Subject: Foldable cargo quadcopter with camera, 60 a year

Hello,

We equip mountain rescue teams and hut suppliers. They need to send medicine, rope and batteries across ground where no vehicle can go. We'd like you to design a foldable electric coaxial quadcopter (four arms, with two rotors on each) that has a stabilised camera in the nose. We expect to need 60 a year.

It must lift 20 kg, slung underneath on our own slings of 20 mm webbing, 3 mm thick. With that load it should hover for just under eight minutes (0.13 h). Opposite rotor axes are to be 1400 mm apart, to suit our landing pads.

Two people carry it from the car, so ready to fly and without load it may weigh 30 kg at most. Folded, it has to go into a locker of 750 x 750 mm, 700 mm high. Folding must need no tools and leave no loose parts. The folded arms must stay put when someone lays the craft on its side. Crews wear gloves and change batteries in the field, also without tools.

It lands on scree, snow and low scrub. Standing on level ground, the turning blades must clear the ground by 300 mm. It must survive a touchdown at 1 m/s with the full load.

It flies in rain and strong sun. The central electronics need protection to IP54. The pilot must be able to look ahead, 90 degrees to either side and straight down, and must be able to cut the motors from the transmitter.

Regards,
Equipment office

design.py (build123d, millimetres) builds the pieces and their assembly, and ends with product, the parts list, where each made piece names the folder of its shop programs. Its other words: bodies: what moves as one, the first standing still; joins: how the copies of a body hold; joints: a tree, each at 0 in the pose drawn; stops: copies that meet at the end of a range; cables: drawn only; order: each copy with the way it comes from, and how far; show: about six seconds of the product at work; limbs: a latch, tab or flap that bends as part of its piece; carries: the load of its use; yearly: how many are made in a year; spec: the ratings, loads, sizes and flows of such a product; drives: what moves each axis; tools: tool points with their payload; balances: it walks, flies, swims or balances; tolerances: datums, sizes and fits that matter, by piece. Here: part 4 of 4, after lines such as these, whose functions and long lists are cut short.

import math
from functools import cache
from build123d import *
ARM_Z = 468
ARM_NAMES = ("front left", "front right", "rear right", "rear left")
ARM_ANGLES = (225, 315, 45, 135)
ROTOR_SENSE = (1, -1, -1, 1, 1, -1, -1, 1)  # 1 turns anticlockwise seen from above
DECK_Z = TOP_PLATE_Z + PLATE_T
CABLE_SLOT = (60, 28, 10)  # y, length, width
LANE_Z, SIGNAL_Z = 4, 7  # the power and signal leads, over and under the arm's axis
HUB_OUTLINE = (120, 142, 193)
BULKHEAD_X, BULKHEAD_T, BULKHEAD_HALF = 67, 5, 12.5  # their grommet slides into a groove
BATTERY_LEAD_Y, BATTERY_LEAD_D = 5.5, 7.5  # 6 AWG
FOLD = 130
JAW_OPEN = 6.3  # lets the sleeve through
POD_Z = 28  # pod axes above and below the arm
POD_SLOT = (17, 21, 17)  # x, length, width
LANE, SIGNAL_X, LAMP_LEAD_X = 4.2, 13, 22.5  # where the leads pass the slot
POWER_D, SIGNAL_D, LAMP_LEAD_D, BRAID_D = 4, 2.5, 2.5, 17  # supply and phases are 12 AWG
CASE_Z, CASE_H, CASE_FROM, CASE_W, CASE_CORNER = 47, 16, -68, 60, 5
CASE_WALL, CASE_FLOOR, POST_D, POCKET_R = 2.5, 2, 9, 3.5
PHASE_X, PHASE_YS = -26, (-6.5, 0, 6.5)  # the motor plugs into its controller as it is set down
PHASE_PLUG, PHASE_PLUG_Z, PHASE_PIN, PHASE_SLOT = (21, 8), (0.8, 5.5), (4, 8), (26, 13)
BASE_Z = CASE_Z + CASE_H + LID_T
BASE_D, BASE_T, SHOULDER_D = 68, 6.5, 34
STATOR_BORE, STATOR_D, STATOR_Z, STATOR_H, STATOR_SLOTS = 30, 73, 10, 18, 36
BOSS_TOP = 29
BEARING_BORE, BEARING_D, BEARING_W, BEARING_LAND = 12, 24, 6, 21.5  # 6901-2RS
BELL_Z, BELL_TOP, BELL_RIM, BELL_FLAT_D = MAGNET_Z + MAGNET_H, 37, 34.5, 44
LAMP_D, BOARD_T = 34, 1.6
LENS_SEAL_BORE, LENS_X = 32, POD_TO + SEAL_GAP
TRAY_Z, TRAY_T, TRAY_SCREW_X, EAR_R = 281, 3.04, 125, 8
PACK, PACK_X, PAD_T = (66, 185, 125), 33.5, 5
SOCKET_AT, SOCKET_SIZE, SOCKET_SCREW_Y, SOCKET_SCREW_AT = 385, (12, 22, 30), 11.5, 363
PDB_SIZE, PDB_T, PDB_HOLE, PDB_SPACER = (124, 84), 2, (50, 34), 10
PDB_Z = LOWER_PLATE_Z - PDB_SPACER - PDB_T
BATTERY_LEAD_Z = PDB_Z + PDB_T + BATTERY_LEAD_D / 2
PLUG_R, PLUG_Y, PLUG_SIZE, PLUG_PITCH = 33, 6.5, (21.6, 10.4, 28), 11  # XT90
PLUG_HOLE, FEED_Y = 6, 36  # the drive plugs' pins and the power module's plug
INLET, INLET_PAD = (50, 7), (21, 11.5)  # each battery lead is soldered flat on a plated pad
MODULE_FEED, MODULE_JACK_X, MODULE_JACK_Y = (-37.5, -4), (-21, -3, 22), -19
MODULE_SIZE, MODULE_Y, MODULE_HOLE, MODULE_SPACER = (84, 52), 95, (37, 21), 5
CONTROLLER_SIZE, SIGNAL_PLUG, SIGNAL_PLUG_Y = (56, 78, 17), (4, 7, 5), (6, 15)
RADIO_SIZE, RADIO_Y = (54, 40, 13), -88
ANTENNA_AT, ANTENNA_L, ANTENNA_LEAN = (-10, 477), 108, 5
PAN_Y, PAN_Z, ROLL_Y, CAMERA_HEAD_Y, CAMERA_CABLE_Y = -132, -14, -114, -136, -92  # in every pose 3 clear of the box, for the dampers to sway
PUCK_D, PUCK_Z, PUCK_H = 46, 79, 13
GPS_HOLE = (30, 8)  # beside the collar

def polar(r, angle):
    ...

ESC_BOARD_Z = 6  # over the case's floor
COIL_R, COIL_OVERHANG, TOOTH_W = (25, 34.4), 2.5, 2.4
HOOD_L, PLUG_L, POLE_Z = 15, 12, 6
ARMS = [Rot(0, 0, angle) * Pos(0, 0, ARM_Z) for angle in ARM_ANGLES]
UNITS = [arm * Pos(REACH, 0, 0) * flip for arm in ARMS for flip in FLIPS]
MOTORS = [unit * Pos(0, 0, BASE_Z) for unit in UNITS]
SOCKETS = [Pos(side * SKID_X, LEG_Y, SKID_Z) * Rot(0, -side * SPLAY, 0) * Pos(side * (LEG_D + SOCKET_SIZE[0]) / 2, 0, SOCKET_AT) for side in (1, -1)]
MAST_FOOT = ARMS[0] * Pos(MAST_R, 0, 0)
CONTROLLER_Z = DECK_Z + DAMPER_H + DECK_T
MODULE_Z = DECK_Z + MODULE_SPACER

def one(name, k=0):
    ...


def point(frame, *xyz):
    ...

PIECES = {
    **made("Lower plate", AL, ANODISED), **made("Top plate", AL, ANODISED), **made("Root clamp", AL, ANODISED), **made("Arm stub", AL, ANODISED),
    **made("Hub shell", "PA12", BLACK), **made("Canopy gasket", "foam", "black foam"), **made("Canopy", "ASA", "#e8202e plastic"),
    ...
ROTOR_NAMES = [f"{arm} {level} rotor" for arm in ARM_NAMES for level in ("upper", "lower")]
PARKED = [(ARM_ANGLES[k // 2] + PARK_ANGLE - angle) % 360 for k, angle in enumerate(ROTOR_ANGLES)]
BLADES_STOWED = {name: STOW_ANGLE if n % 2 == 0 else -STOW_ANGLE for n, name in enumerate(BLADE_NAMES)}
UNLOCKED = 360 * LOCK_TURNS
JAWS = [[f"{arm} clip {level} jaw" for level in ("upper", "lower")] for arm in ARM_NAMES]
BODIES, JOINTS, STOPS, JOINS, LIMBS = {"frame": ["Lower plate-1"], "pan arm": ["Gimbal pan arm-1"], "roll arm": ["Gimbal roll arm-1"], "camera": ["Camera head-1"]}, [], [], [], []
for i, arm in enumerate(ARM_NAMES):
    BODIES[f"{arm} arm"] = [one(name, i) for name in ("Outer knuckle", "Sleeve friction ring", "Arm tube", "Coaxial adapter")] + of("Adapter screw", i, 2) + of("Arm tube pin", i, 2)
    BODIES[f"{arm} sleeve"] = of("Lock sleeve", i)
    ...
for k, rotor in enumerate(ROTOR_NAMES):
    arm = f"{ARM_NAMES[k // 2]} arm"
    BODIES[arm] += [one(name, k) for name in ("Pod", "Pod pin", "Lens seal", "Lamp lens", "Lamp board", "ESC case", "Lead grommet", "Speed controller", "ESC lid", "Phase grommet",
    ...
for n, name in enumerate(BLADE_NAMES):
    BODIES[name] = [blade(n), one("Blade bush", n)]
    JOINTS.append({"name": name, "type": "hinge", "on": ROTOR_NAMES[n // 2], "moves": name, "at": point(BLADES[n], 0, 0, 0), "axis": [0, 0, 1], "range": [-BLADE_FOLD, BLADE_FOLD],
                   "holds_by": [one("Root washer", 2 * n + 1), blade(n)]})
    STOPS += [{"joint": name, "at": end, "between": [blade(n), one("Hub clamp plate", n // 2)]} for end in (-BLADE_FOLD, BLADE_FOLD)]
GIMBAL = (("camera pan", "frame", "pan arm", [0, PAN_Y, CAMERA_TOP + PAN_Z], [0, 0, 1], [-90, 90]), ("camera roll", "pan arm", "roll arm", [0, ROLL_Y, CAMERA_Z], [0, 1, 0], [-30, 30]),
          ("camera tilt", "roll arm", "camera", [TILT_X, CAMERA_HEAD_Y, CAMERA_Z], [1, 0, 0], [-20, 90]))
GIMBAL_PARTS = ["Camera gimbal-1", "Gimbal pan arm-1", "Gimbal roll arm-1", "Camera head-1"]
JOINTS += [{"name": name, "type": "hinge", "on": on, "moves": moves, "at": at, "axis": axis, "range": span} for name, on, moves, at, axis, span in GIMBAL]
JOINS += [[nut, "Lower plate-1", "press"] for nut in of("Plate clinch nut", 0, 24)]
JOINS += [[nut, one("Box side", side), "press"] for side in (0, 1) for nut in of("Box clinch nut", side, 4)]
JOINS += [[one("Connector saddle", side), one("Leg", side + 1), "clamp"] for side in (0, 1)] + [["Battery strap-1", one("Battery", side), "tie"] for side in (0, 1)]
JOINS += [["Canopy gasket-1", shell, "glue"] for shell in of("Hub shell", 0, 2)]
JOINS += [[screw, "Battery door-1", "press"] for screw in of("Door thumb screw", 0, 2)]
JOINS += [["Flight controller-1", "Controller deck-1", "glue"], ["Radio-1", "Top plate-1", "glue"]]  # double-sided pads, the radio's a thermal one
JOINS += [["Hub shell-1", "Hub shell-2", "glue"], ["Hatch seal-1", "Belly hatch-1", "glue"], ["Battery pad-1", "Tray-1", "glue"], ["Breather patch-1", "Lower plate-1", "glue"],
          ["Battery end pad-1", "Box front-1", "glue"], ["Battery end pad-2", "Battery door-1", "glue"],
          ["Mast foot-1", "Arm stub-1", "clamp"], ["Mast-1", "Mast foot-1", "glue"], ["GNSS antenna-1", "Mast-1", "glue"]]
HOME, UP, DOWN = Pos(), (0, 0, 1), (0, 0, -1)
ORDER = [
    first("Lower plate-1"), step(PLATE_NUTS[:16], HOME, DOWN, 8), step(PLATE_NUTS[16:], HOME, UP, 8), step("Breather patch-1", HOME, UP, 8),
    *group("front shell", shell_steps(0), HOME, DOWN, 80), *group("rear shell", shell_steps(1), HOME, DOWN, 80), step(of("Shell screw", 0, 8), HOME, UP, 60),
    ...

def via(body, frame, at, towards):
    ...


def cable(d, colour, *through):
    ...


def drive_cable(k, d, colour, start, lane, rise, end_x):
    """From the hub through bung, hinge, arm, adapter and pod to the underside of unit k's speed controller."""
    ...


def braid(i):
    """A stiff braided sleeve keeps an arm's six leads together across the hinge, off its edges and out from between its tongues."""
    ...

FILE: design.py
def signal_start(k):
    """From its plug on the flight controller's side, round the deck's edge and down through the top plate's window."""
    arm, side = ARMS[k // 2], (1, -1)[k % 2]
    sx, sy = (math.copysign(1, v) for v in polar(1, ARM_ANGLES[k // 2]))
    y, high, low = sy * SIGNAL_PLUG_Y[k % 2], CONTROLLER_Z + CONTROLLER_SIZE[2] / 2, DECK_Z + 3
    at = lambda x, z, dx, dz: via("frame", HOME, (sx * x, y, z), (sx * dx, 0, dz))
    return [at(CONTROLLER_SIZE[0] / 2 + SIGNAL_PLUG[0], high, 1, 0), at(40, high, 1, 0), at(48.5, (high + low) / 2, 0, -1), at(40, low, -1, 0), at(28, low, -1, 0), at(17, DECK_Z - 8, 0, -1),
            via("frame", arm, (48, 0, side * SIGNAL_Z), (1, 0, 0))]

def unit_cables(k):
    arm, unit, body, side = ARMS[k // 2], UNITS[k], f"{ARM_NAMES[k // 2]} arm", (1, -1)[k % 2]
    top, board = PDB_Z + PDB_T + PLUG_SIZE[2] - ARM_Z, CASE_Z + CASE_FLOOR + ESC_BOARD_Z
    plug = lambda r, bend: [via("frame", arm, (r, side * PLUG_Y, top), UP), via("frame", arm, (r + bend, side * PLUG_Y, top + bend), (1, 0, 0))]
    phases = [cable(POWER_D, "black", via(body, unit, (PHASE_X, y, BASE_Z + PHASE_PLUG_Z[1]), UP), via(body, unit, (PHASE_X, y, BASE_Z + STATOR_Z - COIL_OVERHANG), UP)) for y in PHASE_YS]
    lamp = cable(LAMP_LEAD_D, "white", via(body, unit, (LAMP_LEAD_X, 0, board), DOWN), via(body, unit, (LAMP_LEAD_X, 0, POD_Z + 9), DOWN),
                 via(body, unit, (LAMP_LEAD_X + 9, 0, POD_Z), (1, 0, 0)), via(body, unit, (LENS_X, 0, POD_Z), (1, 0, 0)))
    return [drive_cable(k, POWER_D, "red", plug(PLUG_R + PLUG_PITCH / 2, 12), LANE, LANE_Z, POD_SLOT[0]), drive_cable(k, POWER_D, "black", plug(PLUG_R - PLUG_PITCH / 2, 16.5), -LANE, LANE_Z, POD_SLOT[0]),
            drive_cable(k, SIGNAL_D, "grey", signal_start(k), 0, SIGNAL_Z, SIGNAL_X), *phases, lamp]


def battery_cables(n):
    side, socket, lie = (1, -1)[n], SOCKETS[n], BATTERY_LEAD_Z
    at = lambda x, y, z, *towards: via("frame", HOME, (side * x, y, z), (side * towards[0], *towards[1:]))
    hood = lambda pole: via("frame", socket, (0, -SOCKET_SIZE[1] / 2 - HOOD_L, pole * POLE_Z), (0, -1, 0))
    grip = lambda pole: via("frame", socket, (0, SOCKET_SIZE[1] / 2 + PLUG_L, pole * POLE_Z), (0, 1, 0))
    pack = TRAY_Z + PAD_T + PACK[2] + BATTERY_LEAD_D / 2
    inward = lambda pole, x: [at(x, pole * BATTERY_LEAD_Y, lie, -1, 0, 0), at(BULKHEAD_X, pole * BATTERY_LEAD_Y, lie, -1, 0, 0), at(INLET[0], pole * INLET[1], lie, -1, 0, 0)]
    return [cable(BATTERY_LEAD_D, "red", hood(-1), at(123, 5, 376, 0, -1, 0.1), at(119, -24, 405, -0.2, 0, 1), at(104, -8, 432, -0.8, 0.45, 0.6), *inward(-1, 78)),
            cable(BATTERY_LEAD_D, "black", hood(1), at(114, 4, 412, -0.3, 0, 1), *inward(1, 84)),
            cable(BATTERY_LEAD_D, "red", grip(-1), at(113, 110, 397, -0.6, 0, 0.8), at(80, 88, pack + 1, -0.7, -0.7, 0), at(45, 48, pack, -0.7, -0.7, 0)),
            cable(BATTERY_LEAD_D, "black", grip(1), at(104, 110, 408, -0.7, 0, 0.7), at(70, 93, pack + 2, -0.8, -0.6, 0), at(35, 62, pack, -0.7, -0.7, 0))]


def hub_cables():
    at = lambda x, y, z, *towards: via("frame", HOME, (x, y, z), towards)
    module, jack, radio_z, controller_z = MODULE_Z + BOARD_T, MODULE_Y + MODULE_JACK_Y, DECK_Z + 7, CONTROLLER_Z + 8
    radio_back, controller_end, mast = RADIO_Y + RADIO_SIZE[1] / 2, CONTROLLER_SIZE[1] / 2, MAST_FOOT.position
    face_r, stud = HUB_OUTLINE[2] / math.sqrt(2), HUB_OUTLINE[0] - 8
    (*fives, twelve), feed = MODULE_JACK_X, (MODULE_FEED[0], MODULE_Y + MODULE_FEED[1])
    aerials = [cable(2, "black", at(side * RADIO_SIZE[0] / 2, -80, radio_z, side, 0, 0), at(side * 56, -48, 499, side * 0.3, 1, 0), at(side * 76, y, 493, side * 0.7, 0.3, -0.7),
                     at(side * 98, side * -ANTENNA_AT[0], ANTENNA_AT[1], side, 0, 0), at(side * stud, side * -ANTENNA_AT[0], ANTENNA_AT[1], side, 0, 0)) for side, y in ((1, 2), (-1, -7))]
    return [cable(3, "red", at(0, FEED_Y, PDB_Z + PDB_T, *UP), at(0, FEED_Y, 452, *UP), at(-8, CABLE_SLOT[0], 484, *UP), at(-8, CABLE_SLOT[0], module + 4, *UP),
                  at(-24, jack + 2, module + 17, -0.7, 0.7, 0), at(*feed, module + 6, *DOWN), at(*feed, module, *DOWN)),
            *[cable(3, "black", at(x, jack, module, *UP), at(x, jack - 11, module + 12, 0, -1, 0), at(x, controller_end, controller_z, 0, -1, 0)) for x in fives],
            cable(3, "black", at(twelve, jack, module, *UP), at(42, jack - 20, module + 13, 0.6, -0.8, 0), at(55, 20, module + 10, 0, -1, 0), at(55, -24, module + 10, 0, -1, 0),
                  at(36, -50, module + 6, -0.9, -0.4, 0), at(18, radio_back, radio_z, 0, -1, 0)),
            cable(3, "grey", at(12, -controller_end, controller_z, 0, -1, 0), at(12, radio_back, radio_z + 2, 0, -1, 0)),
            cable(3, "black", at(4, radio_back, radio_z + 3, 0, 1, 0), at(4, -CABLE_SLOT[0] + 2, DECK_Z, *DOWN), at(0, CAMERA_CABLE_Y, 450, *DOWN), at(0, CAMERA_CABLE_Y, 426, *DOWN),
                  at(0, CAMERA_CABLE_Y - 14, 412, 0, -1, 0), at(0, PAN_Y + 13, 412, 0, -1, 0)),
            cable(3, "black", at(mast.X, mast.Y + PUCK_D / 2, mast.Z + PUCK_Z + 6, 0, 1, 0), at(mast.X, mast.Y + 33, mast.Z + PUCK_Z - 4, *DOWN), at(mast.X + 2, mast.Y + 20, mast.Z + 58, 0.1, -1, -0.3),
                  at(mast.X + 9, mast.Y + 1, mast.Z + 40, 0.2, -0.3, -1), via("frame", ARMS[0], (face_r + 18, GPS_HOLE[0] - 6, GPS_HOLE[1] + 9), (-0.3, 0.6, -0.7)),
                  via("frame", ARMS[0], (face_r + 2, *GPS_HOLE), (-1, 0, 0)), via("frame", ARMS[0], (face_r - 25, *GPS_HOLE), (-1, 0, 0)),
                  at(-24, -72, 476, 0.8, 0.6, 0), at(-7, -CABLE_SLOT[0], 489, *UP), at(-7, -CABLE_SLOT[0], controller_z - 11, *UP), at(-7, -49, controller_z, 0, 1, 0), at(-7, -controller_end, controller_z, 0, 1, 0)),
            *aerials]


product = {
    "name": "Coaxial quadcopter drone with camera",
    "yearly": 60,
    "pieces": PIECES,
    "bodies": BODIES,
    "joins": JOINS,
    "joints": JOINTS,
    "stops": STOPS,
    "limbs": LIMBS,
    "tolerances": {"Motor bell": {"features": [{"at": [0, 0, (BOSS_TOP + BELL_TOP) / 2], "d": BEARING_BORE, "size": "H7"}]}},
    "drives": [{"joint": rotor, "by": [one("Motor stator", k), one("Motor rotor", k)], "rated": 3, "peak": 8, "speed": 28800} for k, rotor in enumerate(ROTOR_NAMES)]
    + [{"joint": name, "by": GIMBAL_PARTS[n:n + 2], "rated": 0.02, "peak": 0.05, "speed": 180} for n, (name, *_) in enumerate(GIMBAL)],
    "tools": [{"on": "Tray-1", "at": [0, 0, TRAY_Z - TRAY_T], "payload_kg": 20}],
    "carries": [{"on": ["Tray-1"], "newtons": 196}],
    "balances": True,
    # Rails
    #   51.8 V (58.8 full), 135 A in loaded hover, 400 A for seconds at full thrust, 560 A at the controllers' limit: two packs in parallel, each through an anti-spark
    #     connector (180 A, 300 A peak) and a 6 AWG pair to the distribution board, so that one alone bears the hover; a 3 A fuse there feeds the power module
    #   12 V, twice 1 A: power module, to the radio and past it to the camera
    #   5 V, twice 1 A: two fused converters of the power module, each on its own lead to the flight controller, and through it to the GNSS receiver
    #   12 V, 0.1 A: each speed controller, to its lamp board
    # Each motor: 40 V of back-EMF and 55 A at 4800 rpm, 100 A at its peak, through its plug and 12 AWG tails. Its controller takes 70 A at most, by a 12 AWG pair from an XT90,
    #   and reports its current on the signal lead from the flight controller
    # Pan, roll and tilt motors and their encoders: the gimbal's own driver, on the camera's lead. No brakes, fans or rotor encoders
    # Stop: the kill switch on the transmitter and the arming interlock cut all eight signals; the two battery plugs cut the supply
    "cables": [*[c for k in range(8) for c in unit_cables(k)], *map(braid, range(4)), *battery_cables(0), *battery_cables(1), *hub_cables()],
    "order": ORDER,
    "show": [
        {"move": {**{rotor: 540 * sense for rotor, sense in zip(ROTOR_NAMES, ROTOR_SENSE)}, "camera pan": -50, "camera roll": 20, "camera tilt": 30}, "seconds": 1, "steady": True},
        {"move": {**{rotor: 1080 * sense for rotor, sense in zip(ROTOR_NAMES, ROTOR_SENSE)}, "camera pan": 50, "camera roll": -20, "camera tilt": 80}, "seconds": 1, "steady": True},
        {"move": {**{rotor: 1440 * sense + park for rotor, sense, park in zip(ROTOR_NAMES, ROTOR_SENSE, PARKED)}, "camera pan": 0, "camera roll": 0, "camera tilt": 0}, "seconds": 1},
        {"move": {**BLADES_STOWED, **{f"{arm} lock": UNLOCKED for arm in ARM_NAMES}}, "seconds": 1.2},
        {"move": {**{f"{arm} fold": FOLD - 20 for arm in ARM_NAMES}, **{jaw: JAW_OPEN for pair in JAWS for jaw in pair}}, "seconds": 1.4},
        {"move": {f"{arm} fold": FOLD for arm in ARM_NAMES}, "seconds": 0.4},
        {"move": {jaw: 0 for pair in JAWS for jaw in pair}, "seconds": 0.1},
    ],
    "spec": {"grams": 26000,
             "volts": 51.8, "watts": 7000, "run_hours": 0.13, "use": "outdoor", "rpm": 3300,  # in loaded hover; 4800 rpm lift twice the weight
             "ip": 54,  # of the hub. Arms, pods and battery box are open and drain: boards are coated, controllers potted, and the packs must be splash-proof
             "loads": [{"on": one("Motor base", k), "newtons": 175, "way": [0, 0, 1], "at": point(MOTORS[k], 0, 0, BASE_T)} for k in range(8)]},
}
